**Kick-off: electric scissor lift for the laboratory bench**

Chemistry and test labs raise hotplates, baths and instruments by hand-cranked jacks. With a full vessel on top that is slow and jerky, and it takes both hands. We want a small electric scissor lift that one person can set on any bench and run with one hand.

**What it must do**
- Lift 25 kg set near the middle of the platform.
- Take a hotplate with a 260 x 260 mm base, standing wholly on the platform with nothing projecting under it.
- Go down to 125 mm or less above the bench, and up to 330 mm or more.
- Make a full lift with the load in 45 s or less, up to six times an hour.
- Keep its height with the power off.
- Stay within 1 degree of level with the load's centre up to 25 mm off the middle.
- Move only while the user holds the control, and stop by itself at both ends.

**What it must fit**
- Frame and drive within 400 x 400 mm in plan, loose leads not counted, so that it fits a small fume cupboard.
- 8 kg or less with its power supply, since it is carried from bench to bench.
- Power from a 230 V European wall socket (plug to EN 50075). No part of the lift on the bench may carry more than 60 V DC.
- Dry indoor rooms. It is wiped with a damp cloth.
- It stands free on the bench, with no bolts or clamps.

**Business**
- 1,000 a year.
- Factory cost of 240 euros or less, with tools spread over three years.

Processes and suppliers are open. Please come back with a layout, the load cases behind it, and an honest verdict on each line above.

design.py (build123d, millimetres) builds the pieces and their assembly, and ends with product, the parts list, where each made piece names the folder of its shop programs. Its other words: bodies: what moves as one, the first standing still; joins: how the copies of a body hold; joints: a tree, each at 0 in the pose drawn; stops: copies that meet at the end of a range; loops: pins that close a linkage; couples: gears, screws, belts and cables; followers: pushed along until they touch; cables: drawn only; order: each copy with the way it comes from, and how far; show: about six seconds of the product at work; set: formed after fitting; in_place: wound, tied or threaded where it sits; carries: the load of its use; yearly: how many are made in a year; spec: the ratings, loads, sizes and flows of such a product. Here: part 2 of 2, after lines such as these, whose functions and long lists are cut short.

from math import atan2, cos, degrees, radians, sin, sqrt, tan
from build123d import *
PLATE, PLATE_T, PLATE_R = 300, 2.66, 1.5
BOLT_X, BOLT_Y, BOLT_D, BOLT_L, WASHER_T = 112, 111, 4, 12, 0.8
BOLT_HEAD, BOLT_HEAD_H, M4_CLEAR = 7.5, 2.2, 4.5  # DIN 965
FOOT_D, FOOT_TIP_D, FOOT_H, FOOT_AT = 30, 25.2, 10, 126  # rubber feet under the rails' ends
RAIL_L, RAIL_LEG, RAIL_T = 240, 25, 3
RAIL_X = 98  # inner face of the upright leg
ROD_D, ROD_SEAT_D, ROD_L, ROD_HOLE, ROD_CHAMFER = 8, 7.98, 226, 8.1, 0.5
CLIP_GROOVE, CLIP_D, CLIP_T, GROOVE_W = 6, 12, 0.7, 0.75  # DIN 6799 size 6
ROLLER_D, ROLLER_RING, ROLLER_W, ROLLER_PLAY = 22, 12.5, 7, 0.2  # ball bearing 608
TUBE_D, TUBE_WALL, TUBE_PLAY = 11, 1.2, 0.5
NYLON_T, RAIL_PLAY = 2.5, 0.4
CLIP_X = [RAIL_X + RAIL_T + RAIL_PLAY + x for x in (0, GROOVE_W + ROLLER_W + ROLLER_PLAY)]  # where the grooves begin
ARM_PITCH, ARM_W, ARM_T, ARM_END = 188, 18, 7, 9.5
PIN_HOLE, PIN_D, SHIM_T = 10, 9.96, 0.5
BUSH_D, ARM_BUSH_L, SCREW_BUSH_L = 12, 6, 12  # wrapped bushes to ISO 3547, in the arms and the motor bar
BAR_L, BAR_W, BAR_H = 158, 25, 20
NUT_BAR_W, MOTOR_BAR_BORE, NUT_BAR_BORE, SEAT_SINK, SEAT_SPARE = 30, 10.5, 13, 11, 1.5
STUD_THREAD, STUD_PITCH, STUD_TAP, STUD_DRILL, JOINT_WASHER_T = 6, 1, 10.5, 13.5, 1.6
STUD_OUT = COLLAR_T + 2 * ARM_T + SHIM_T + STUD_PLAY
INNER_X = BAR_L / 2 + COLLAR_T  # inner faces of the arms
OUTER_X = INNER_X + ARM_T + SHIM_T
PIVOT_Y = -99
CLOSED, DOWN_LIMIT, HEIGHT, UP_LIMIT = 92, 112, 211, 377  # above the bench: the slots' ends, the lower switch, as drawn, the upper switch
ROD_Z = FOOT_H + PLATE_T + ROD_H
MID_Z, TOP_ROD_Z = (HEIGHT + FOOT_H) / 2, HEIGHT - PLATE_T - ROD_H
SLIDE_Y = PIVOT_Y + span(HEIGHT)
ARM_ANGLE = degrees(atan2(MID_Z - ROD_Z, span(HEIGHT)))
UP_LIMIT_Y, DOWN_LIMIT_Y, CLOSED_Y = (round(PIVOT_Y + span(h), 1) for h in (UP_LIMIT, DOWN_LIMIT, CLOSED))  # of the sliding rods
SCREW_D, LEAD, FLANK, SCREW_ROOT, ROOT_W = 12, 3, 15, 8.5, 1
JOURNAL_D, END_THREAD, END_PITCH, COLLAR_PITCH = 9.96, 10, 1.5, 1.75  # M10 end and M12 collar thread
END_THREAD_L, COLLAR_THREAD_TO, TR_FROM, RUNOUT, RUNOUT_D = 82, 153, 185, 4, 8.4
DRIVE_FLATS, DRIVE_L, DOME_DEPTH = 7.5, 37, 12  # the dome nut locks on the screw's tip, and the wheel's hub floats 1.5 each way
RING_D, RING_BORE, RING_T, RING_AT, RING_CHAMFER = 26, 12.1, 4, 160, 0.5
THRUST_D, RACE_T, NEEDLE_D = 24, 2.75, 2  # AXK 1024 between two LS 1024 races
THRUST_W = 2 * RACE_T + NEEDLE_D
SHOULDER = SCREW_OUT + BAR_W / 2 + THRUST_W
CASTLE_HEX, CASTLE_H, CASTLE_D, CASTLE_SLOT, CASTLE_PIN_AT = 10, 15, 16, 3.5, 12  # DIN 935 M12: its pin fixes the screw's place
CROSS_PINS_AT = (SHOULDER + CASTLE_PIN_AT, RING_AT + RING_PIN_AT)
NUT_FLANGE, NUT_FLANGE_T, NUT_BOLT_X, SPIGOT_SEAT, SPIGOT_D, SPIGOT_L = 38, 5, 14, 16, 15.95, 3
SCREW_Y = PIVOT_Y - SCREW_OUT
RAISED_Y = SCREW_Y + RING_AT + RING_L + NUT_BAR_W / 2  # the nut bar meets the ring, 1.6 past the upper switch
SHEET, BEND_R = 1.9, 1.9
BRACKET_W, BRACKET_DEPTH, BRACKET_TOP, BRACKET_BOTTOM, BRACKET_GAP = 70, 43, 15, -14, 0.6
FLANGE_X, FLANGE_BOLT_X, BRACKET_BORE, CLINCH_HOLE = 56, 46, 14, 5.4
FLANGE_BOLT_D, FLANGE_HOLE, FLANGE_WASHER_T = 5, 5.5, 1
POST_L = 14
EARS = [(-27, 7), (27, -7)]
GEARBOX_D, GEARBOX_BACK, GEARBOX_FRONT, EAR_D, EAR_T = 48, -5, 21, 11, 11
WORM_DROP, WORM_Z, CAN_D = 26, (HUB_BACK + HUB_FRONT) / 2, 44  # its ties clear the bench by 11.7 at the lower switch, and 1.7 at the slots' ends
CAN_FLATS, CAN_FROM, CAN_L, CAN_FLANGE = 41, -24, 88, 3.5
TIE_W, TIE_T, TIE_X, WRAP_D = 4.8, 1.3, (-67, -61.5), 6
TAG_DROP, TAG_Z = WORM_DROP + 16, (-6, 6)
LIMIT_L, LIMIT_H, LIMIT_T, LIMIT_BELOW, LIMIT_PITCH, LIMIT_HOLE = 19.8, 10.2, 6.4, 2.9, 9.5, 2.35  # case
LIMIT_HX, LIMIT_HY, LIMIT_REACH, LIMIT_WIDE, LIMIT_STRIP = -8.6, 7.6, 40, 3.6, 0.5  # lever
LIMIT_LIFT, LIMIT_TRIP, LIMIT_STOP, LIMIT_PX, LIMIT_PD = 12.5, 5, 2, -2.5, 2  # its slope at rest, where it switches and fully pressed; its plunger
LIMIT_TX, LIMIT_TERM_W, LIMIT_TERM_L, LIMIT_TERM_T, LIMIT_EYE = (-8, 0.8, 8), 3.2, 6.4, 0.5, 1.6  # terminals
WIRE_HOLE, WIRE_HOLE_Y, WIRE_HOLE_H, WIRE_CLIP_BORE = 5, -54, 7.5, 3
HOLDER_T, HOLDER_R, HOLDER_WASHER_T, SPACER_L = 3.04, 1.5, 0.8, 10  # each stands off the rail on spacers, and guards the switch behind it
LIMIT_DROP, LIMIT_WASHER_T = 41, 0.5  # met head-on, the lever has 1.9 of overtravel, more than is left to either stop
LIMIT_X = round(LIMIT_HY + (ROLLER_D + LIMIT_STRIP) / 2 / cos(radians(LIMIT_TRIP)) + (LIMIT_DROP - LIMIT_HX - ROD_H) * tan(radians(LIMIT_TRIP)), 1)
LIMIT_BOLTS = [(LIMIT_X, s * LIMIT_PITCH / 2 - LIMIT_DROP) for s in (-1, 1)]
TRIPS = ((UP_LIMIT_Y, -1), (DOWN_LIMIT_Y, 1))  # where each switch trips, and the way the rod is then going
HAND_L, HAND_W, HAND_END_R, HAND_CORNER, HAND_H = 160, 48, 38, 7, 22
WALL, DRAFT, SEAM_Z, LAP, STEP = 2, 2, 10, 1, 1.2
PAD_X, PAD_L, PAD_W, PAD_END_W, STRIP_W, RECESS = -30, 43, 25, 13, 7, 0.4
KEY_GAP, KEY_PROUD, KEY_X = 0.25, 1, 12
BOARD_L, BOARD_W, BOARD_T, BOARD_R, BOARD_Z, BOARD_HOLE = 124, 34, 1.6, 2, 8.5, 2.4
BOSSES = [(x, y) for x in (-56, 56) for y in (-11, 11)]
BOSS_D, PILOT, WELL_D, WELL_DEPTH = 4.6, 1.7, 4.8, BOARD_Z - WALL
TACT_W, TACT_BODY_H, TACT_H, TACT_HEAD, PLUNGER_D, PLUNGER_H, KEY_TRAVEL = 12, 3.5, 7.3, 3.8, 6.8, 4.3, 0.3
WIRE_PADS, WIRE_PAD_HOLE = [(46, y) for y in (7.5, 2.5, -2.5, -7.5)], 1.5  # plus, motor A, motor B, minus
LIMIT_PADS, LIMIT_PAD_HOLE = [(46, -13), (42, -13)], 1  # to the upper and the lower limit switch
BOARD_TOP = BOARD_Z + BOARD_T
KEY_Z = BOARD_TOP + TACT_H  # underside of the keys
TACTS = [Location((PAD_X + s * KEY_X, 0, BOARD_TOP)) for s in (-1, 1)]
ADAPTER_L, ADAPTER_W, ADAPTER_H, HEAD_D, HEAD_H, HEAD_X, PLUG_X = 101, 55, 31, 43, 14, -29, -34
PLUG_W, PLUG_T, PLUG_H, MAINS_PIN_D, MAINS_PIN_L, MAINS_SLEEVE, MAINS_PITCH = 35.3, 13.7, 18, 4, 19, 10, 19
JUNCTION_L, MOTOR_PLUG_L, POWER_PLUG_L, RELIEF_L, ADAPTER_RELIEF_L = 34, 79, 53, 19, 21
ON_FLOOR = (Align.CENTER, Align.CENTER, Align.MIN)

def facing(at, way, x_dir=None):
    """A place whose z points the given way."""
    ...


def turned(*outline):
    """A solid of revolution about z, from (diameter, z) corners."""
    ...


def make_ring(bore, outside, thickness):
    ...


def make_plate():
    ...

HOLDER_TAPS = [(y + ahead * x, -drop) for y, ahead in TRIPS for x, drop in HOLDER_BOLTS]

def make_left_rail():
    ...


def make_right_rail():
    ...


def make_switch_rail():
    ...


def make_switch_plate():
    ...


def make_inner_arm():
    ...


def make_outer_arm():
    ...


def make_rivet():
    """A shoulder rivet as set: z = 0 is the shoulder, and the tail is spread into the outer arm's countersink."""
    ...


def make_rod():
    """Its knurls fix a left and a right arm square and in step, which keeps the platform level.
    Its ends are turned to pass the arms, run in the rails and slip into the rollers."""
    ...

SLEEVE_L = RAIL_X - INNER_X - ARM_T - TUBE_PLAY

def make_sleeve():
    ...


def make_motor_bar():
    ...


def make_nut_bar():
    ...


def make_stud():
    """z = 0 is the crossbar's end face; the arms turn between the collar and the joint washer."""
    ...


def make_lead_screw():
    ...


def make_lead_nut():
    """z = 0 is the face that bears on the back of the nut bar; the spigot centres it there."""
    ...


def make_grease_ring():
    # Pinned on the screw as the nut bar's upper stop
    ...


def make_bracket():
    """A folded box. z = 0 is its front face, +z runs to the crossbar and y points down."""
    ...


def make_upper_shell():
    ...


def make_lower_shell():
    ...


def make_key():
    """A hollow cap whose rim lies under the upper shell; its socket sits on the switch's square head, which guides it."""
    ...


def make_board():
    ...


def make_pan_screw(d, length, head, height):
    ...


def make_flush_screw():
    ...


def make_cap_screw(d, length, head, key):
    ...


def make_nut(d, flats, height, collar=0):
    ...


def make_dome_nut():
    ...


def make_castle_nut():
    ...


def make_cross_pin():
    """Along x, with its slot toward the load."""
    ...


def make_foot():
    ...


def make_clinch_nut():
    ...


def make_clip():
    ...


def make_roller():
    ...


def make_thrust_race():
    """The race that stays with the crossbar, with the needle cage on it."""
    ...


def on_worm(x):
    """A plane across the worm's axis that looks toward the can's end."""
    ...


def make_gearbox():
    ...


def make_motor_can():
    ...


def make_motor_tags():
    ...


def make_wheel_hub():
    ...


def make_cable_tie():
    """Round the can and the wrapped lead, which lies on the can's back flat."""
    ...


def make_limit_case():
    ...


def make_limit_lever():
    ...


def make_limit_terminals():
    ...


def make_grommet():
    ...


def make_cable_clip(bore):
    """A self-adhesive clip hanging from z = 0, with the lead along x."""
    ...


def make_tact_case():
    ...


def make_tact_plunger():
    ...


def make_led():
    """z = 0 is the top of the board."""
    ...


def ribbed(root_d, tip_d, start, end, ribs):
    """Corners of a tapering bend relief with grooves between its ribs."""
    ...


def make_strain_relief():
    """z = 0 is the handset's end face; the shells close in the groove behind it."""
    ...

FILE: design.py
def make_adapter():
    top = ADAPTER_H + HEAD_H
    with BuildPart() as case:
        with BuildSketch():
            RectangleRounded(ADAPTER_L, ADAPTER_W, 3)
        extrude(amount=ADAPTER_H)
        fillet(case.edges().filter_by(Plane.XY), 1.5)
        with BuildSketch(Plane.XY.offset(ADAPTER_H)):  # the label's recess
            with Locations((19, 0)):
                RectangleRounded(46, 43, 1)
        extrude(amount=-0.5, mode=Mode.SUBTRACT)
        with Locations((HEAD_X, 0, ADAPTER_H)):  # the changeable head, with its seam and rim
            add(turned((0, 0), (HEAD_D, 0), (HEAD_D, 9.7), (HEAD_D - 0.6, 10), (HEAD_D, 10.3), (HEAD_D, HEAD_H - 0.5), (HEAD_D - 1, HEAD_H),
                       (HEAD_D - 4, HEAD_H), (HEAD_D - 4, HEAD_H - 0.5), (0, HEAD_H - 0.5)))
        with Locations(Location((HEAD_X, 0, ADAPTER_H + 1), (0, 0, -45))), Locations((HEAD_D / 2, 0, 0)):  # its release catch
            Box(3, 10, 9.5, align=ON_FLOOR, mode=Mode.SUBTRACT)
            with Locations((-1, 0, 1), (-1, 0, 5)):
                Box(2.4, 6, 2, align=ON_FLOOR)
        with BuildSketch(Plane.XY.offset(top - 0.5)) as nose:
            with Locations((PLUG_X, 0)):
                Polygon(*[(s * x, s * y) for s in (1, -1) for x, y in ((PLUG_T / 2, (PLUG_T - PLUG_W) / 2), (PLUG_T / 2, (PLUG_W - PLUG_T) / 2), (0, PLUG_W / 2))], align=None)
            fillet(nose.vertices(), 2)
        extrude(amount=PLUG_H + 0.5)
        with Locations((PLUG_X, 0, top + PLUG_H)), GridLocations(0, MAINS_PITCH, 1, 2):
            Cylinder(MAINS_PIN_D / 2 - 0.1, MAINS_SLEEVE, align=ON_FLOOR)
        with Locations(facing((ADAPTER_L / 2, 0, ADAPTER_H / 2), (1, 0, 0))):
            add(turned((0, 0), (13, 0), (13, 2), *ribbed(12, 9, 2, ADAPTER_RELIEF_L, 5), (0, ADAPTER_RELIEF_L)))
    return case.part


def make_mains_pins():
    with BuildPart() as pins:
        with Locations((PLUG_X, 0, ADAPTER_H + HEAD_H + PLUG_H + MAINS_SLEEVE)), GridLocations(0, MAINS_PITCH, 1, 2):
            Cylinder(MAINS_PIN_D / 2, MAINS_PIN_L - MAINS_SLEEVE, align=ON_FLOOR)
        fillet(pins.edges().filter_by(GeomType.CIRCLE).group_by(Axis.Z)[-1], 1.2)
    return pins.part


def make_connector(length):
    """A moulded inline plug in its socket, along z, with a ribbed tail at each end and a locking clip on each side."""
    half = length / 2
    with BuildPart() as pair:
        add(turned((0, 0), *ribbed(9.5, 12, 0, 10, 3), (14.5, 16), (14.5, half - 0.4), (13.7, half), (0, half)))
        mirror(about=Plane.XY.offset(half))
        with Locations(*[(0, 0, length - z) for z in (17, 19.5, 22)]):  # the plug's grip
            add(make_ring(13.7, 16, 0.8), mode=Mode.SUBTRACT)
        with Locations((0, 0, half)):
            Box(18, 6, length / 3)
    return pair.part


def make_junction():
    """The harness's moulded branch piece, along z."""
    with BuildPart() as branch:
        with BuildSketch():
            RectangleRounded(18, 13, 3)
        extrude(amount=JUNCTION_L - 6)
        fillet(branch.edges().filter_by(Plane.XY), 1)
        with Locations(*[facing((x, -6.5, z), (0, -1, 0)) for x, z in ((-3, 6), (0, 21))]):  # left by the pins that held its splice
            Hole(0.8, 2)
        with Locations((0, 0, JUNCTION_L - 6)):
            add(turned((0, 0), *ribbed(12, 11, 0, 6, 2), (0, 6)))
    return branch.part


# Places
X, Y, Z = Vector(1, 0, 0), Vector(0, 1, 0), Vector(0, 0, 1)
SIDES = (-1, 1)
BASE, TOP = Pos(0, 0, FOOT_H), Location((0, 0, HEIGHT), (0, 180, 0))  # the plates' outer faces
CENTRE_Y = (PIVOT_Y + SLIDE_Y) / 2
LOWER_Z, UPPER_Z = (ROD_Z + MID_Z) / 2, (MID_Z + TOP_ROD_Z) / 2
RODS = [(PIVOT_Y, ROD_Z), (SLIDE_Y, ROD_Z), (PIVOT_Y, TOP_ROD_Z), (SLIDE_Y, TOP_ROD_Z)]
BOLTS = [level * Pos(s * BOLT_X, y) for level in (BASE, TOP) for s in SIDES for y in (-BOLT_Y, BOLT_Y)]
STUDS = [(s, y) for y in (PIVOT_Y, SLIDE_Y) for s in SIDES]
BAR_FRONT = PIVOT_Y - BAR_W / 2
NUT_Y = SLIDE_Y + NUT_BAR_W / 2
SCREW_TURN = (SCREW_Y + TR_FROM + LEAD / 2 - NUT_Y) % LEAD * 360 / LEAD  # puts the screw's crest in the nut's groove
SCREW = facing((0, SCREW_Y, MID_Z), (0, 1, 0)) * Rot(0, 0, SCREW_TURN)
MOTOR = facing((0, BAR_FRONT - BRACKET_DEPTH - POST_L, MID_Z), (0, -1, 0))
THRUSTS = [facing((0, PIVOT_Y + s * BAR_W / 2, MID_Z), (0, s, 0)) for s in SIDES]
UNDER_TOP = HEIGHT - PLATE_T
LIMIT_SEAT = RAIL_X + RAIL_T + SPACER_L  # inner face of the switch plates
HOLDER_X = LIMIT_SEAT + HOLDER_T  # their outer face
HOLDERS = [Location(Plane((HOLDER_X - HOLDER_T / 2, y, UNDER_TOP), Y * ahead, X * ahead)) for y, ahead in TRIPS]
LIMITS = [Location(Plane((LIMIT_SEAT - LIMIT_T * (ahead > 0), y + ahead * LIMIT_X, UNDER_TOP - LIMIT_DROP), Z, X * ahead)) for y, ahead in TRIPS]
HOLDER_SCREWS = [facing((HOLDER_X, y, UNDER_TOP - drop), (1, 0, 0)) for y, drop in HOLDER_TAPS]
LIMIT_SCREWS = [facing((LIMIT_SEAT - LIMIT_T, y + ahead * x, UNDER_TOP + z), (-1, 0, 0)) for y, ahead in TRIPS for x, z in LIMIT_BOLTS]
WRAP_CLIPS = [Location((66, -124, UNDER_TOP)), Location((74, -70, UNDER_TOP), 90)]
WIRE_CLIPS = [Location((RAIL_X + RAIL_LEG + 6, y, UNDER_TOP), 90) for y in (10, 60)]
HANDSET = Location((-40, -66, HEIGHT), (0, 0, -56.5))
ADAPTER = Location((15, -29, HEIGHT), (0, 0, -61))
MOTOR_PLUG = Location(Plane((-123, -206, 79), z_dir=(16, -3.5, -1), x_dir=(1, 0, 16)))
JUNCTION = Location(Plane((-22, -209, 68), z_dir=(1, 0, 3), x_dir=(3, 0, -1)))
POWER_PLUG = Location(Plane((46, -190, 7.25), z_dir=(4, 3, 0), x_dir=(3, -4, 0)))


def across(side, x, y, z):
    """A place on a pivot, whose z points out of that side."""
    return facing((side * x, y, z), (side, 0, 0))


def arm_place(side, x, z, angle):
    """An arm whose stud end points at that angle from +y."""
    return facing((side * x, CENTRE_Y, z), (side, 0, 0), (0, cos(radians(angle)), sin(radians(angle))))


def point(place, *at):
    return list((place * Pos(*at)).position)


def way(place, *along):
    return list((place * Pos(*along)).position - place.position)


INNER_ARMS = [arm_place(s, INNER_X, z, a) for z, a in ((LOWER_Z, ARM_ANGLE), (UPPER_Z, 180 + ARM_ANGLE)) for s in SIDES]
OUTER_ARMS = [arm_place(s, OUTER_X, z, a) for z, a in ((LOWER_Z, 180 - ARM_ANGLE), (UPPER_Z, -ARM_ANGLE)) for s in SIDES]

if __name__ == "__main__":
    plate, left_rail, inner_arm, outer_arm = make_plate(), make_left_rail(), make_inner_arm(), make_outer_arm()
    rivet, rod, stud, key, clip = make_rivet(), make_rod(), make_stud(), make_key(), make_clip()
    sleeve, shim = make_sleeve(), make_ring(PIN_HOLE, 16, SHIM_T)
    flush_screw, m4_washer, m4_nut, roller = make_flush_screw(), make_ring(4.3, 9, WASHER_T), make_nut(BOLT_D, 7, 3.2), make_roller()
    bush, bush_z = make_ring(PIN_HOLE, BUSH_D, ARM_BUSH_L), (ARM_T - ARM_BUSH_L) / 2
    assembly = Compound(children=[
        *[level * Location((0, 0, PLATE_T), (180, 0, 0)) * plate for level in (BASE, TOP)],  # Plate
        *[BASE * place * make_foot() for place in GridLocations(2 * FOOT_AT, 2 * FOOT_AT, 2, 2)],  # Foot
        BASE * Pos(-RAIL_X, 0, PLATE_T) * left_rail,  # Left rail-1
        *[level * Pos(RAIL_X, 0, PLATE_T) * make_right_rail() for level in (BASE, TOP)],  # Right rail
        TOP * Pos(-RAIL_X, 0, PLATE_T) * make_switch_rail(),  # Switch rail-1
        *[bolt * Rot(180, 0, 0) * flush_screw for bolt in BOLTS],  # Rail screw
        *[bolt * Pos(0, 0, PLATE_T + RAIL_T) * m4_washer for bolt in BOLTS],  # Rail washer
        *[bolt * Pos(0, 0, PLATE_T + RAIL_T + WASHER_T) * m4_nut for bolt in BOLTS],  # Rail nut
        *[place * inner_arm for place in INNER_ARMS],  # Inner arm
        *[place * outer_arm for place in OUTER_ARMS],  # Outer arm
        *[place * Pos(0, 0, bush_z) * bush for place in INNER_ARMS],  # Centre bush
        *[place * Pos(ARM_PITCH / 2, 0, bush_z) * bush for place in INNER_ARMS],  # Inner bush
        *[place * Pos(ARM_PITCH / 2, 0, bush_z) * bush for place in OUTER_ARMS],  # Outer bush
        *[across(s, OUTER_X, CENTRE_Y, z) * rivet for z in (LOWER_Z, UPPER_Z) for s in SIDES],  # Rivet
        *[across(s, OUTER_X - SHIM_T, CENTRE_Y, z) * shim for z in (LOWER_Z, UPPER_Z) for s in SIDES],  # Centre shim
        *[across(s, OUTER_X - SHIM_T, y, MID_Z) * shim for s, y in STUDS],  # Stud shim
        *[across(s, BAR_L / 2, y, MID_Z) * stud for s, y in STUDS],  # Stud
        *[across(s, BAR_L / 2 + STUD_OUT, y, MID_Z) * make_ring(6.4, 18, JOINT_WASHER_T) for s, y in STUDS],  # Joint washer
        *[across(s, BAR_L / 2 + STUD_OUT + JOINT_WASHER_T, y, MID_Z) * make_pan_screw(STUD_THREAD, 10, 12, 2.5) for s, y in STUDS],  # Joint screw
        *[across(1, 0, y, z) * rod for y, z in RODS],  # Rod

        *[across(s, RAIL_X - SLEEVE_L - TUBE_PLAY / 2, y, z) * sleeve for y, z in RODS[::3] for s in SIDES],  # Sleeve
        *[across(s, OUTER_X + ARM_T + TUBE_PLAY / 2, y, z) * make_ring(8.4, 16, NYLON_T) for y, z in RODS[1:3] for s in SIDES],  # Rod washer
        *[across(s, CLIP_X[0] + GROOVE_W - CLIP_T, y, z) * clip for y, z in RODS for s in SIDES],  # Rod clip
        *[across(s, CLIP_X[1], y, z) * clip for y, z in RODS[1::2] for s in SIDES],  # Roller clip
        *[across(s, CLIP_X[1] - ROLLER_W, y, z) * make_ring(ROD_D, ROLLER_RING, ROLLER_W) for y, z in RODS[1::2] for s in SIDES],  # Roller inner ring
        *[across(s, CLIP_X[1] - ROLLER_W, y, z) * roller for y, z in RODS[1::2] for s in SIDES],  # Roller
        Pos(0, PIVOT_Y, MID_Z) * make_motor_bar(),  # Motor bar-1
        Pos(0, SLIDE_Y, MID_Z) * make_nut_bar(),  # Nut bar-1

        facing((0, BAR_FRONT + 0.5, MID_Z), (0, 1, 0)) * make_ring(END_THREAD, BUSH_D, SCREW_BUSH_L),  # Screw bush-1
        SCREW * make_lead_screw(),  # Lead screw-1
        facing((0, NUT_Y, MID_Z), (0, 1, 0)) * make_lead_nut(),  # Lead nut-1
        *[facing((s * NUT_BOLT_X, NUT_Y + NUT_FLANGE_T, MID_Z), (0, 1, 0)) * make_cap_screw(4, 12, 7, 3) for s in SIDES],  # Nut screw
        SCREW * Pos(0, 0, RING_AT) * make_grease_ring(),  # Grease ring-1
        *[place * make_thrust_race() for place in THRUSTS],  # Thrust bearing
        *[place * Pos(0, 0, THRUST_W - RACE_T) * make_ring(END_THREAD + 0.05, THRUST_D, RACE_T) for place in THRUSTS],  # Thrust washer
        THRUSTS[0] * Pos(0, 0, THRUST_W) * make_nut(END_THREAD, 16, 8.4, 3),  # Thrust nut-1
        SCREW * Pos(0, 0, SHOULDER) * make_castle_nut(),  # Collar nut-1
        *[SCREW * Pos(0, 0, z) * make_cross_pin() for z in CROSS_PINS_AT],  # Cross pin
        facing((0, BAR_FRONT - BRACKET_DEPTH, MID_Z), (0, 1, 0)) * make_bracket(),  # Bracket-1
        *[facing((s * FLANGE_BOLT_X, BAR_FRONT - SHEET, MID_Z), (0, -1, 0)) * make_ring(5.3, 10, FLANGE_WASHER_T) for s in SIDES],  # Bracket washer
        *[facing((s * FLANGE_BOLT_X, BAR_FRONT - SHEET - FLANGE_WASHER_T, MID_Z), (0, -1, 0)) * make_cap_screw(FLANGE_BOLT_D, 12, 8.5, 4) for s in SIDES],  # Bracket screw
        *[MOTOR * Location((x, y, -POST_L - SHEET), (180, 0, 0)) * make_clinch_nut() for x, y in EARS],  # Clinch nut
        *[MOTOR * Pos(x, y, -POST_L) * make_ring(4.3, 8, POST_L) for x, y in EARS],  # Post
        *[MOTOR * Pos(x, y, EAR_T) * make_pan_screw(4, 30, 8, 3.1) for x, y in EARS],  # Motor screw
        MOTOR * make_gearbox(),  # Gearbox-1
        MOTOR * make_motor_can(),  # Motor can-1
        MOTOR * make_motor_tags(),  # Motor tags-1
        MOTOR * Rot(0, 0, -SCREW_TURN) * make_wheel_hub(),  # Wheel hub-1
        facing((0, SCREW_Y + DOME_DEPTH, MID_Z), (0, -1, 0)) * make_dome_nut(),  # Dome nut-1
        *[MOTOR * Location(on_worm(x)) * make_cable_tie() for x in TIE_X],  # Cable tie
        *[place * make_limit_case() for place in LIMITS],  # Limit switch
        *[place * make_limit_lever() for place in LIMITS],  # Limit lever
        *[place * make_limit_terminals() for place in LIMITS],  # Limit terminals
        *[place * make_ring(2.2, 6, LIMIT_WASHER_T) for place in LIMIT_SCREWS],  # Limit washer
        *[place * Pos(0, 0, LIMIT_WASHER_T) * make_pan_screw(2, 10, 4, 1.6) for place in LIMIT_SCREWS],  # Limit screw
        *[place * make_switch_plate() for place in HOLDERS],  # Switch plate
        *[place * Pos(0, 0, -HOLDER_T - SPACER_L) * make_ring(3.2, 6, SPACER_L) for place in HOLDER_SCREWS],  # Setting spacer
        *[place * make_ring(3.2, 9, HOLDER_WASHER_T) for place in HOLDER_SCREWS],  # Setting washer
        *[place * Pos(0, 0, HOLDER_WASHER_T) * make_pan_screw(3, 18, 5.6, 2.4) for place in HOLDER_SCREWS],  # Setting screw
        *[place * make_cable_clip(WRAP_D) for place in WRAP_CLIPS],  # Wrap clip
        *[place * make_cable_clip(WIRE_CLIP_BORE) for place in WIRE_CLIPS],  # Wire clip
        across(1, RAIL_X, WIRE_HOLE_Y, UNDER_TOP - WIRE_HOLE_H) * make_grommet(),  # Grommet-1
        HANDSET * make_lower_shell(),  # Lower shell-1
        HANDSET * make_upper_shell(),  # Upper shell-1
        *[HANDSET * Location((PAD_X, 0), 90 - 90 * s) * Pos(-PAD_X, 0) * key for s in SIDES],  # Key
        HANDSET * Pos(0, 0, BOARD_Z) * make_board(),  # Board-1
        *[HANDSET * place * make_tact_case() for place in TACTS],  # Key switch
        *[HANDSET * place * make_tact_plunger() for place in TACTS],  # Key plunger
        HANDSET * Pos(PAD_X, 0, BOARD_TOP) * make_led(),  # LED-1
        *[HANDSET * Location((x, y, WELL_DEPTH), (180, 0, 0)) * make_pan_screw(2.2, 9.5, 4.2, 1.8) for x, y in BOSSES],  # Handset screw
        HANDSET * facing((HAND_L / 2, 0, SEAM_Z), (1, 0, 0)) * make_strain_relief(),  # Strain relief-1
        ADAPTER * make_adapter(),  # Adapter-1
        ADAPTER * make_mains_pins(),  # Mains pins-1
        MOTOR_PLUG * make_connector(MOTOR_PLUG_L),  # Motor connector-1
        POWER_PLUG * make_connector(POWER_PLUG_L),  # Power connector-1
        JUNCTION * make_junction(),  # Junction-1
    ])


def made(folder, material, finish):
    return {"folder": folder, "material": material, "finish": finish}


def bought(name, finish, material=None, grams=None, **more):
    return {"bought": name, "finish": finish, **({"material": material, "grams": grams} if material else {}), **more}


def thread(d, pitch, start, end, male=False):
    return {"male": male, "d": d, "pitch": pitch, "from": list(start), "to": list(end)}


def copies(name, *numbers):
    return [f"{name}-{n}" for n in numbers]


def each(names, *numbers):
    return [copy for name in names for copy in copies(name, *numbers)]


def hinge(name, on, moves, y, z, x=0, axis=(1, 0, 0), **more):
    return {"name": name, "type": "hinge", "on": on, "moves": moves, "at": [x, y, z], "axis": list(axis), **more}


def slide(name, on, moves, at, axis, travel, **more):
    return {"name": name, "type": "slide", "on": on, "moves": moves, "at": list(at), "axis": list(axis), "range": list(travel), **more}


def in_slot(name, on, moves, z):
    return {"name": name, "type": "turn-slide", "on": on, "moves": moves, "at": [0, SLIDE_Y, z], "axis": [0, -1, 0], "about": [1, 0, 0]}


def put(names, source, travel=30, **more):
    return {"put": [names] if isinstance(names, str) else names, "from": list(source), "travel": travel, **more}


def each_side(name, left, right, travel=30):
    return [put(f"{name}-{left}", -X, travel), put(f"{name}-{right}", X, travel)]


def cable(d, finish, *stops):
    """A lead through (body, point) stops; at each it runs from the stop before toward the one after."""
    points = [Vector(*p) for _, p in stops]
    ways = [(points[min(k + 1, len(points) - 1)] - points[max(k - 1, 0)]).normalized() for k in range(len(points))]
    return {"d": d, "finish": finish, "through": [[body, list(p), list(w)] for (body, _), p, w in zip(stops, points, ways)]}


def on(body, *points):
    return [(body, p) for p in points]


def side_frame(n, *then):
    """Both crosses of side n (1 left, 2 right), laid up from the inner arms outward and riveted."""
    out = X * SIDES[n - 1]
    return {"group": f"side {n}", "steps": [
        {"put": copies("Inner arm", n, n + 2)},
        put(copies("Centre bush", n, n + 2) + copies("Inner bush", n, n + 2), out),
        put(copies("Rivet", n, n + 2), -out),
        put(copies("Centre shim", n, n + 2) + copies("Stud shim", n, n + 2), out),
        put(copies("Outer arm", n, n + 2), out),
        put(copies("Outer bush", n, n + 2), out), *then]}


def rail_bolts(first, down):
    bolts = range(first, first + 4)
    return [put(copies("Rail screw", *bolts), down), put(copies("Rail washer", *bolts), -down), put(copies("Rail nut", *bolts), -down)]


def rails_on(n):
    """Spacers and both rails of side n go over the rods' ends."""
    out = X * SIDES[n - 1]
    rails = (["Left rail-1", "Right rail-2"], ["Right rail-1", "Switch rail-1"])[n - 1]
    return [put(each(("Sleeve", "Rod washer"), n, n + 2), out), put(rails, out), put(copies("Rod clip", *range(n, 9, 2)), -Y, 15)]


def rollers_on(*numbers):
    steps = [put([f"Roller inner ring-{n}", f"Roller-{n}"], X * SIDES[(n - 1) % 2], 15) for n in numbers]
    return [*steps, put(copies("Roller clip", *numbers), -Y, 15)]


def switch_unit(n):
    """Limit switch n, screwed to the inner face of its plate."""
    return {"group": f"switch {n}", "steps": [
        {"put": [f"Switch plate-{n}"]}, put(each(("Limit switch", "Limit lever", "Limit terminals"), n), -X),
        *[put(copies(name, 2 * n - 1, 2 * n), -X) for name in ("Limit washer", "Limit screw")]]}


def terminal(switch, k):
    return point(LIMITS[switch], LIMIT_TX[k], 2.2 - LIMIT_BELOW - LIMIT_TERM_L, LIMIT_T / 2)


INNER_LINK, OUTER_LINK = ("Inner arm", "Centre bush", "Inner bush"), ("Outer arm", "Outer bush", "Rivet", "Centre shim")
ROD_ARMS = [copies("Inner arm", 1, 2), copies("Outer arm", 1, 2), copies("Outer arm", 3, 4), copies("Inner arm", 3, 4)]
STROKE = (SLIDE_Y - CLOSED_Y, SLIDE_Y - RAISED_Y)  # of the nut and the sliding rods, toward the motor
TURNS = [travel / LEAD * 360 for travel in STROKE]
UP_TURNS, DOWN_TURNS = ((SLIDE_Y - y) / LEAD * 360 for y, _ in TRIPS)
KEYS = [(n, point(HANDSET, PAD_X + s * KEY_X, 0, KEY_Z)) for n, s in enumerate(SIDES, 1)]
WRAP_HELD = [point(place, x, 0, -1 - WRAP_D / 2) for place in WRAP_CLIPS for x in (-6, 6)]
WRAP_TIED = [point(MOTOR, x, -WORM_DROP, WORM_Z - (CAN_FLATS + WRAP_D) / 2) for x in (TIE_X[0] - TIE_W, TIE_X[1] + TIE_W)]
WRAP_END = point(WRAP_CLIPS[1], 12, 0, -1 - WRAP_D / 2)
THROUGH_RAIL = [(RAIL_X + x, WIRE_HOLE_Y, UNDER_TOP - WIRE_HOLE_H) for x in (-4, RAIL_T + 2)]
PAST_PLATE = (LIMIT_SEAT - 3, WIRE_HOLE_Y + 3, UNDER_TOP - 26)
ALONG_RAIL = [point(place, x, 0, -1 - WIRE_CLIP_BORE / 2) for place in WIRE_CLIPS for x in (-6, 6)]
BESIDE_LIMITS = [(HOLDER_X + 8, y + ahead * (LIMIT_X + 11), UNDER_TOP - 38) for y, ahead in TRIPS]
MOTOR_LEAD_END = point(MOTOR, 0, -TAG_DROP - 1, WORM_Z)
RUBBER, LINED = "black rubber", "sintered bronze and PTFE on steel strip"
BLUE, BLACK_ANODISED, BLACK, GREY = "#0a8fd8 anodised aluminium", "#1c1c1e anodised aluminium", "#1c1c1e paint", "#a9a69f plastic"
GEAR_MOTOR = ("worm gear motor 29 V, 60 rpm and 0.4 A idle, 8.5 N m and 5 A stalled, thermal cut-out, "
              "hollow output with flats, can 44 across and 26 off the output's axis")
LIMIT = "subminiature microswitch 20 x 10 with a long straight lever, 40 x 0.5, 5 A, solder"
TACT = "tactile switch 12 x 12 x 7.3, through-hole, square head, 4.9 N, 12 V 50 mA"
THRUST = "needle thrust bearing AXK 1024 with two LS 1024 races, 10 x 24 x 7.5, 9.2 kN"
SUPPLY = "plug-in power supply 230 V to 29 V, 2.5 A, 72 W, 5 A for 10 s, class II, fused, with changeable Europlug"
SHIM = "shim ring 10 x 16 x 0.5, steel, DIN 988"

product = {
    "name": "Motorised laboratory scissor jack",
    "yearly": 1000,
    "pieces": {
        "Plate": made("plate", "aluminium 5052-H32", BLUE),
        "Left rail": made("left_rail", "aluminium 6063-T6", BLUE),
        "Right rail": made("right_rail", "aluminium 6063-T6", BLUE),
        "Switch rail": made("switch_rail", "aluminium 6063-T6", BLUE),
        "Switch plate": made("switch_plate", "aluminium 5052-H32", BLUE),
        "Inner arm": made("inner_arm", "mild steel S235", "chrome"),
        "Outer arm": made("outer_arm", "mild steel S235", "chrome"),
        "Rivet": {**made("rivet", "cold-heading steel C10C", "zinc steel"), "set": True},
        "Rod": made("rod", "steel C45", "zinc steel"),
        "Sleeve": made("sleeve", "aluminium 6063-T6", BLACK_ANODISED),
        "Stud": {**made("stud", "steel C45", "blackened steel"), "threads": [thread(STUD_THREAD, STUD_PITCH, (0, 0, STUD_OUT), (0, 0, STUD_OUT - STUD_TAP))]},
        "Motor bar": made("motor_bar", "steel C45", BLACK),
        "Nut bar": made("nut_bar", "steel C45", BLACK),
        "Lead screw": {**made("lead_screw", "steel C45", "zinc steel"), "threads": [
            thread(END_THREAD, END_PITCH, (0, 0, 0), (0, 0, END_THREAD_L), True),
            thread(SCREW_D, COLLAR_PITCH, (0, 0, SHOULDER), (0, 0, COLLAR_THREAD_TO), True)]},
        "Lead nut": made("lead_nut", "phosphor bronze", "bronze"),
        "Grease ring": made("grease_ring", "free-cutting steel 11SMnPb30", "blackened steel"),
        "Bracket": made("bracket", "steel DC01", BLACK),
        "Upper shell": made("upper_shell", "ABS", GREY),
        "Lower shell": made("lower_shell", "ABS", "#6f7275 plastic"),
        "Key": made("key", "ABS", GREY),
        "Board": made("board", "FR4", "green"),
        "Foot": bought("self-adhesive rubber foot 30 x 10, 14 kg", RUBBER, "rubber", 7),
        "Rail screw": bought("countersunk cross-recess screw DIN 965 M4x12", "zinc steel", "steel", 1.2,
                             threads=[thread(BOLT_D, 0.7, (0, 0, -BOLT_HEAD_H), (0, 0, -BOLT_L), True)]),
        "Rail washer": {"bought": "ISO7089 M4"},
        "Rail nut": {"bought": "ISO4032 M4"},
        "Centre shim": bought(SHIM, "steel", "steel", 0.5),
        "Stud shim": bought(SHIM, "steel", "steel", 0.5),
        "Joint washer": bought("large or penny washer ISO7093 M6, 18 x 1.6, zinc steel", "zinc steel", "mild steel", 2.8),
        "Joint screw": bought("wafer-head cross-recess screw M6x10, head 12 x 2.5", "zinc steel", "steel", 4,
                              threads=[thread(STUD_THREAD, STUD_PITCH, (0, 0, 0), (0, 0, -10), True)]),
        "Rod washer": bought("nylon spacer washer 8.4 x 16 x 2.5", "white plastic", "pa66", 0.4),
        "Rod clip": bought("DIN6799 6", "zinc steel"),
        "Roller clip": bought("DIN6799 6", "zinc steel"),
        "Roller inner ring": {"bought": "BEARING 608"},
        "Roller": {"bought": "BEARING 608"},
        "Screw bush": bought("wrapped composite bush 10 x 12 x 12", "tin-plated steel", LINED, 3),
        **{f"{seat} bush": bought("wrapped composite bush 10 x 12 x 6", "tin-plated steel", LINED, 1.5) for seat in ("Centre", "Inner", "Outer")},
        "Nut screw": bought("ISO4762 M4x12", "blackened steel"),
        "Thrust bearing": bought(THRUST, "ground steel", "bearing steel 100Cr6", 11),
        "Thrust washer": bought(THRUST, "ground steel", "bearing steel 100Cr6", 8),
        "Thrust nut": {"bought": "ISO7040 M10"},
        "Collar nut": bought("castle nut DIN 935 M12", "blackened steel", "steel", 15,
                             threads=[thread(SCREW_D, COLLAR_PITCH, (0, 0, 0), (0, 0, CASTLE_H))]),
        "Cross pin": bought("slotted spring pin ISO 8752 3 x 16, heavy duty, 6.32 kN", "oiled spring steel", "spring steel", 0.5, flexible=True),
        "Bracket washer": bought("ISO7089 M5", "blackened steel"),
        "Bracket screw": bought("ISO4762 M5x12", "blackened steel"),
        "Clinch nut": {"bought": "CLINCH M4"},
        "Post": bought("aluminium round spacer M4 x 14, plain, outside 8", "#4a4a4c anodised aluminium", "aluminium", 1.35),

        "Motor screw": bought("ISO7045 M4x30", "#b8923c zinc steel"),
        "Gearbox": bought(GEAR_MOTOR, "#77736f paint", "zinc alloy", 240),
        "Motor can": bought(GEAR_MOTOR, "chrome", "steel", 560),
        "Motor tags": bought(GEAR_MOTOR, "brass", "brass", 0.14),
        "Wheel hub": bought(GEAR_MOTOR, "blackened steel", "steel", 65),
        "Dome nut": bought("DIN1587 M10", "chrome"),
        "Cable tie": bought("cable tie 4.8 x 200, nylon, 220 N", "natural white nylon", "pa66", 1.3, flexible=True),
        "Limit switch": bought(LIMIT, "black plastic", "pbt", 1.3),
        "Limit lever": bought(LIMIT, "stainless steel", "stainless steel 301", 0.6),
        "Limit terminals": bought(LIMIT, "silver-plated", "brass", 0.28),
        "Limit screw": {"bought": "ISO7045 M2x10"},
        "Limit washer": bought("large washer M2, 2.2 x 6 x 0.5, zinc steel", "zinc steel", "mild steel", 0.1),
        "Setting screw": {"bought": "ISO7045 M3x18"},
        "Setting spacer": bought("aluminium round spacer M3 x 10, plain, outside 6", "plain aluminium", "aluminium", 0.55),
        "Setting washer": bought("large or penny washer ISO7093 M3, 9 x 0.8, zinc steel", "zinc steel", "mild steel", 0.35),
        "Grommet": bought("rubber grommet for a 5 hole in a 3 wall, bore 3", RUBBER, "rubber", 0.1),
        "Wrap clip": bought("self-adhesive cable clip for a 6 lead", "white plastic", "pa66", 0.3),
        "Wire clip": bought("self-adhesive cable clip for a 3 lead", "white plastic", "pa66", 0.2),
        "Key switch": bought(TACT, "black plastic", "pa6", 0.85),
        "Key plunger": bought(TACT, "grey plastic", "pom", 0.12),
        "LED": bought("LED 3 mm, red, 2 V 10 mA, long leads", "#3a1414 plastic", "epoxy", 0.15),
        "Handset screw": {"bought": "TAPPING 2.2x9.5"},
        "Strain relief": bought("handset lead 4 x 0.5 and 2 x 0.14 mm2 with moulded strain relief", "black plastic", "PVC", 2),
        "Adapter": bought(SUPPLY, "black plastic", "pc", 230),
        "Mains pins": bought(SUPPLY, "nickel", "brass, nickel plated", 2.3),
        "Motor connector": bought("inline plug and socket moulded on their leads, 2 poles, 30 V 5 A, 79 long", "black plastic", "PVC", 14),
        "Power connector": bought("inline plug and socket moulded on their leads, 2 poles, 30 V 5 A, 53 long", "black plastic", "PVC", 9),
        "Junction": bought("moulded Y junction of the harness", "black plastic", "PVC", 9),
    },

    # Sleeves, washers and shims are free to turn, and each is counted with a body beside it
    # The motor connector and the junction hang in their leads, and are counted with the motor bar
    "bodies": {
        "base": ["Plate-1"],
        "lower outer": [*each(OUTER_LINK, 1, 2), "Rod-2", *copies("Rod clip", 3, 4), *each(("Rod washer", "Roller clip", "Roller inner ring"), 1, 2)],
        "lower inner": [*each(INNER_LINK, 1, 2), "Rod-1", *each(("Rod clip", "Sleeve"), 1, 2)],
        "motor bar": ["Motor bar-1", "Screw bush-1", "Bracket-1", "Gearbox-1", "Motor can-1", "Motor tags-1", "Motor connector-1", "Junction-1",
                      *each(("Stud", "Stud shim", "Joint washer", "Joint screw", "Thrust bearing", "Bracket washer", "Bracket screw",
                             "Clinch nut", "Post", "Motor screw", "Cable tie"), 1, 2)],
        "screw": ["Lead screw-1", "Grease ring-1", "Collar nut-1", "Thrust nut-1", *each(("Thrust washer", "Cross pin"), 1, 2), "Wheel hub-1", "Dome nut-1"],
        "nut bar": ["Nut bar-1", "Lead nut-1", *copies("Nut screw", 1, 2), *each(("Stud", "Stud shim", "Joint washer", "Joint screw"), 3, 4)],
        "upper inner": [*each(INNER_LINK, 3, 4), "Rod-4", *copies("Rod clip", 7, 8), *each(("Sleeve", "Roller clip", "Roller inner ring"), 3, 4)],
        "upper outer": [*each(OUTER_LINK, 3, 4), "Rod-3", *copies("Rod washer", 3, 4), *copies("Rod clip", 5, 6)],
        "top": ["Plate-2", "Right rail-2", "Switch rail-1", *each(("Rail screw", "Rail washer", "Rail nut"), 5, 6, 7, 8),
                *each(("Limit switch", "Limit terminals", "Switch plate", "Wrap clip", "Wire clip", "Key switch"), 1, 2),
                *each(("Limit screw", "Limit washer", "Setting screw", "Setting washer", "Setting spacer", "Handset screw"), 1, 2, 3, 4),
                "Grommet-1", "Lower shell-1", "Upper shell-1", "Board-1", "LED-1", "Strain relief-1", "Adapter-1", "Mains pins-1"],
        **{f"roller {n}": [f"Roller-{n}"] for n in (1, 2, 3, 4)},
        **{f"lever {n}": [f"Limit lever-{n}"] for n in (1, 2)},
        **{f"key {n}": each(("Key", "Key plunger"), n) for n in (1, 2)},
    },
    # Machine screws, plain nuts and the dome nut also take thread locker, which is not listed as a join
    "joins": [
        *[[f"Rivet-{n}", f"Outer arm-{n}", "stake"] for n in (1, 2, 3, 4)],
        *[[f"Rod-{n}", link, "press"] for n, pair in enumerate(ROD_ARMS, 1) for link in pair],
        *[[f"Stud-{n}", "Motor bar-1" if n < 3 else "Nut bar-1", "press"] for n in (1, 2, 3, 4)],
        *[[f"{seat} bush-{n}", f"{side} arm-{n}", "press"] for seat, side in (("Centre", "Inner"), ("Inner", "Inner"), ("Outer", "Outer")) for n in (1, 2, 3, 4)],
        ["Screw bush-1", "Motor bar-1", "press"],
        *[[f"Cross pin-{n}", seat, "press"] for n, seat in ((1, "Lead screw-1"), (2, "Lead screw-1"), (2, "Grease ring-1"))],
        *[[f"Foot-{n}", "Plate-1", "glue"] for n in (1, 2, 3, 4)],
        *[[f"{name} clip-{n}", "Plate-2", "glue"] for name in ("Wrap", "Wire") for n in (1, 2)],
        *[[f"Clinch nut-{n}", "Bracket-1", "press"] for n in (1, 2)],
        *[[f"Cable tie-{n}", "Motor can-1", "tie"] for n in (1, 2)],
        *[[f"Key-{n}", f"Key plunger-{n}", "press"] for n in (1, 2)],
        *[[part, "Board-1", "solder"] for part in ("Key switch-1", "Key switch-2", "LED-1")],
        ["Lower shell-1", "Plate-2", "rests"],
        ["Adapter-1", "Plate-2", "rests"],
    ],
    "joints": [
        hinge("screw", "motor bar", "screw", PIVOT_Y, MID_Z, axis=Y, range=TURNS, holds_by=["Wheel hub-1", "Gearbox-1"]),
        slide("nut", "motor bar", "nut bar", (0, SLIDE_Y, MID_Z), -Y, STROKE),
        in_slot("lower rod", "base", "lower outer", ROD_Z),
        hinge("lower inner", "lower outer", "lower inner", CENTRE_Y, LOWER_Z),
        hinge("motor bar", "lower outer", "motor bar", PIVOT_Y, MID_Z),
        hinge("upper outer", "nut bar", "upper outer", SLIDE_Y, MID_Z),
        hinge("top", "upper outer", "top", PIVOT_Y, TOP_ROD_Z),
        in_slot("upper rod", "top", "upper inner", TOP_ROD_Z),
        *[hinge(f"roller {n}", rod, f"roller {n}", SLIDE_Y, z, x=SIDES[(n - 1) % 2] * (CLIP_X[1] - ROLLER_W / 2))
          for rod, z, numbers in (("lower outer", ROD_Z, (1, 2)), ("upper inner", TOP_ROD_Z, (3, 4))) for n in numbers],
        *[{"name": f"lever {n}", "type": "hinge", "on": "top", "moves": f"lever {n}", "at": point(place, LIMIT_HX, LIMIT_HY, LIMIT_T / 2),
           "axis": way(place, 0, 0, -1), "range": [0, LIMIT_LIFT - LIMIT_STOP]} for n, place in enumerate(LIMITS, 1)],
        *[slide(f"key {n}", "top", f"key {n}", at, -Z, (0, KEY_TRAVEL), holds_by=[f"Key plunger-{n}", f"Key switch-{n}"]) for n, at in KEYS],
    ],
    "loops": [{"between": pair, "at": [0, y, z], "axis": [1, 0, 0]} for pair, y, z in (
        (["base", "lower inner"], PIVOT_Y, ROD_Z), (["nut bar", "lower inner"], SLIDE_Y, MID_Z),
        (["motor bar", "upper inner"], PIVOT_Y, MID_Z), (["upper outer", "upper inner"], CENTRE_Y, UPPER_Z))],
    "couples": [
        {"follows": "nut", "drive": "screw", "ratio": LEAD / 360, "between": ["Lead nut-1", "Lead screw-1"]},
        *[{"follows": f"roller {n}", "drive": f"{rod} rod.slide", "friction": True, "between": [f"Roller-{n}", track]} for n, rod, track in (
            (1, "lower", "Left rail-1"), (2, "lower", "Right rail-1"), (3, "upper", "Right rail-2"), (4, "upper", "Switch rail-1"))],
    ],
    "followers": [{"joint": f"lever {n}", "between": [f"Limit lever-{n}", "Roller-4"], "toward": -1} for n in (1, 2)],
    # Closed, all four slots end together, 1.6 past the lower switch; one slot is named
    "stops": [{"joint": "screw", "at": TURNS[0], "between": ["Rod-2", "Left rail-1"]},
              {"joint": "screw", "at": TURNS[1], "between": ["Nut bar-1", "Grease ring-1"]}],
    # Free loops are drawn through points on the nearest body; they are fixed only at plugs, ties, clips and the grommet
    "cables": [
        # Handset to junction: plus, minus, both motor wires and both limit wires
        cable(5.4, RUBBER, *on("top", point(HANDSET, HAND_L / 2 + RELIEF_L, 0, SEAM_Z), (17, -174, 214), (25, -181, 191)),
              *on("motor bar", (28, -184, 144), (16, -201, 116), point(JUNCTION, 0, 0, JUNCTION_L))),
        *[cable(d, f"{colour} plastic", *on("top", point(HANDSET, HAND_L / 2 - 5.4, y / 6, SEAM_Z), point(HANDSET, BOARD_L / 2 + 3, y / 3, BOARD_TOP + 2),
                                            point(HANDSET, x + 4, y * 0.7, BOARD_TOP + 2.5), point(HANDSET, x, y, BOARD_TOP)))
          for (x, y), d, colour in zip(WIRE_PADS + LIMIT_PADS, [1.4] * 4 + [1] * 2, ("red", "blue", "yellow", "black", "white", "green"))],
        # Adapter to its plug, and on to the junction
        cable(4.8, RUBBER, *on("top", point(ADAPTER, ADAPTER_L / 2 + ADAPTER_RELIEF_L, 0, ADAPTER_H / 2), (61, -124, 228), (77, -156, 212), (74, -163, 180)),
              *on("motor bar", (97, -170, 128), (59, -180, 82), (8, -194, 62)),
              *on("base", (-28, -198, 20), (-34, -222, 2.4), (-20, -246, 2.4), (11, -240, 2.4), (30, -208, 4), point(POWER_PLUG, 0, 0, 0))),
        cable(4.8, RUBBER, *on("base", point(POWER_PLUG, 0, 0, POWER_PLUG_L), (84, -156, 28)), *on("motor bar", (15, -200, 67), point(JUNCTION, 9, 0, 12))),
        # Junction to the motor's plug, and on to the motor; both leads hang in front of the can and ride with it
        cable(5.4, RUBBER, *on("motor bar", point(JUNCTION, 0, 0, 0), (-45, -210, 62), (-70, -214, 62), (-94, -216, 62), (-114, -213, 62), (-128, -199, 63),
                               (-143, -178, 70), (-146, -156, 77), (-134, -150, 78), (-129, -165, 70), (-134, -194, 72), point(MOTOR_PLUG, 0, 0, 0))),
        cable(5.4, RUBBER, *on("motor bar", point(MOTOR_PLUG, 0, 0, MOTOR_PLUG_L), (-26, -227, 68), (-4, -222, 67), (6, -195, 66), MOTOR_LEAD_END)),
        *[cable(1.6, f"{colour} plastic", *on("motor bar", MOTOR_LEAD_END, point(MOTOR, CAN_FROM + CAN_FLANGE + 5, -TAG_DROP, WORM_Z + z)))
          for z, colour in zip(TAG_Z, ("red", "black"))],
        # Both limit wires and a minus wire leave the lead at the motor's plug, in spiral wrap; from ties to clip it is 20 longer than the full lift needs
        cable(WRAP_D, "#dfe3e8 plastic",
              *on("motor bar", point(MOTOR_PLUG, 0, 0, 0), (-136, -201, 76), (-140, -180, 82), (-133, -163, 88), (-117, -151, 88), *WRAP_TIED, (-46, -143, 92), (-46, -134, 114)),
              *on("top", (-56, -118, 145), (-71, -114, 188), (-55, -118, UNDER_TOP - 5), *WRAP_HELD[:2], (79, -112, UNDER_TOP - 4), *WRAP_HELD[2:], WRAP_END)),
        # Minus goes to COM of both switches, and each relay's coil to NC of its own: they carry 14 mA
        cable(1, "black plastic", *on("top", WRAP_END, *THROUGH_RAIL, PAST_PLATE, terminal(0, 0))),
        cable(1, "black plastic", *on("top", terminal(0, 0), BESIDE_LIMITS[0], *ALONG_RAIL, BESIDE_LIMITS[1], terminal(1, 0))),
        cable(1, "white plastic", *on("top", WRAP_END, *THROUGH_RAIL, PAST_PLATE, terminal(0, 2))),
        cable(1, "green plastic", *on("top", WRAP_END, *THROUGH_RAIL, (RAIL_X + RAIL_LEG, -40, UNDER_TOP - 6), *ALONG_RAIL, BESIDE_LIMITS[1], terminal(1, 2))),
    ],
    "order": [
        {"put": ["Plate-1"]},
        put(copies("Foot", 1, 2, 3, 4), -Z),
        {"group": "motor bar", "steps": [{"put": ["Motor bar-1"]}, *each_side("Stud", 1, 2), put("Screw bush-1", -Y)]},
        {"group": "nut bar", "steps": [{"put": ["Nut bar-1"]}, *each_side("Stud", 3, 4), put("Lead nut-1", Y), put(copies("Nut screw", 1, 2), Y)]},
        # The rods are pressed into the left arms, and the right arms onto them, in a jig that holds the rods parallel and sets the width
        side_frame(1, put(copies("Rod", 1, 2, 3, 4), X, 40)),
        side_frame(2),
        {"group": "gear motor", "steps": [{"put": ["Gearbox-1", "Motor can-1", "Motor tags-1", "Wheel hub-1"]}]},
        {"group": "bracket", "steps": [{"put": ["Bracket-1"]}, put(copies("Clinch nut", 1, 2), Y, 50)]},
        {"group": "linkage", "steps": [
            {"put": ["Lead screw-1"]},
            put("Grease ring-1", -Y, 175), put("Collar nut-1", -Y, 145), put(copies("Cross pin", 1, 2), way(SCREW, 1, 0, 0)),
            put(["Thrust bearing-2", "Thrust washer-2"], -Y, 130),
            put("@motor bar", -Y, 125), put(["Thrust bearing-1", "Thrust washer-1"], -Y, 95), put("Thrust nut-1", -Y, 90),
            put("@nut bar", Y, 72, lead=LEAD, at=[0, SLIDE_Y, MID_Z]),
            put("@side 1", -X, ROD_L), put("@side 2", X, 40),
            *each_side("Joint washer", 1, 2), *each_side("Joint washer", 3, 4), *each_side("Joint screw", 1, 2), *each_side("Joint screw", 3, 4),
            *rails_on(1), *rails_on(2), *rollers_on(1, 2, 3, 4), put("Grommet-1", -X, 10),
            put("@bracket", -Y, 95), put(copies("Bracket washer", 1, 2), -Y, 95), put(copies("Bracket screw", 1, 2), -Y, 95),
            put(copies("Post", 1, 2), -Y, 50), put("@gear motor", -Y, 50), put(copies("Motor screw", 1, 2), -Y, 50), put("Dome nut-1", -Y)]},
        put("@linkage", Z, 40),
        *rail_bolts(1, -Z),
        {"group": "top", "steps": [{"put": ["Plate-2"]}, put(copies("Wrap clip", 1, 2) + copies("Wire clip", 1, 2), -Z)]},
        put("@top", Z, 40),
        *rail_bolts(5, Z),
        switch_unit(1),
        switch_unit(2),
        put(copies("Setting spacer", 1, 2, 3, 4), X), put("@switch 1", X, 50), put("@switch 2", X, 50),
        put(copies("Setting washer", 1, 2, 3, 4), X), put(copies("Setting screw", 1, 2, 3, 4), X),
        {"group": "board", "steps": [{"put": ["Board-1"]}, *[put([f"Key switch-{n}", f"Key plunger-{n}"], Z) for n in (1, 2)],
                                     put("LED-1", Z), put(copies("Key", 1, 2), Z)]},
        {"group": "handset", "steps": [
            {"put": ["Upper shell-1"]}, put("@board", -Z), put("Strain relief-1", -Z),
            put("Lower shell-1", -Z), put(copies("Handset screw", 1, 2, 3, 4), -Z)]},
        put("@handset", Z), put(["Adapter-1", "Mains pins-1"], Z),
        put("Motor connector-1", -Y), put("Junction-1", X), put("Power connector-1", Z),
        {"put": copies("Cable tie", 1, 2), "in_place": "tied"},
    ],
    "show": [
        {"move": {"key 1": KEY_TRAVEL}, "seconds": 0.3}, {"move": {"screw": UP_TURNS}, "seconds": 2.5, "steady": True}, {"move": {"key 1": 0}, "seconds": 0.3},
        {"move": {"key 2": KEY_TRAVEL}, "seconds": 0.3}, {"move": {"screw": DOWN_TURNS}, "seconds": 3, "steady": True}, {"move": {"key 2": 0}, "seconds": 0.3},
    ],
    "carries": [{"on": ["Plate-2"], "newtons": 294}],
    "spec": {
        "volts": 29, "watts": 72,
        "work": [{"drive": "screw", "by": "motor", "out": "nut", "travel": CLOSED_Y - RAISED_Y, "newtons": 5400, "rated": 8500}],
    },
}
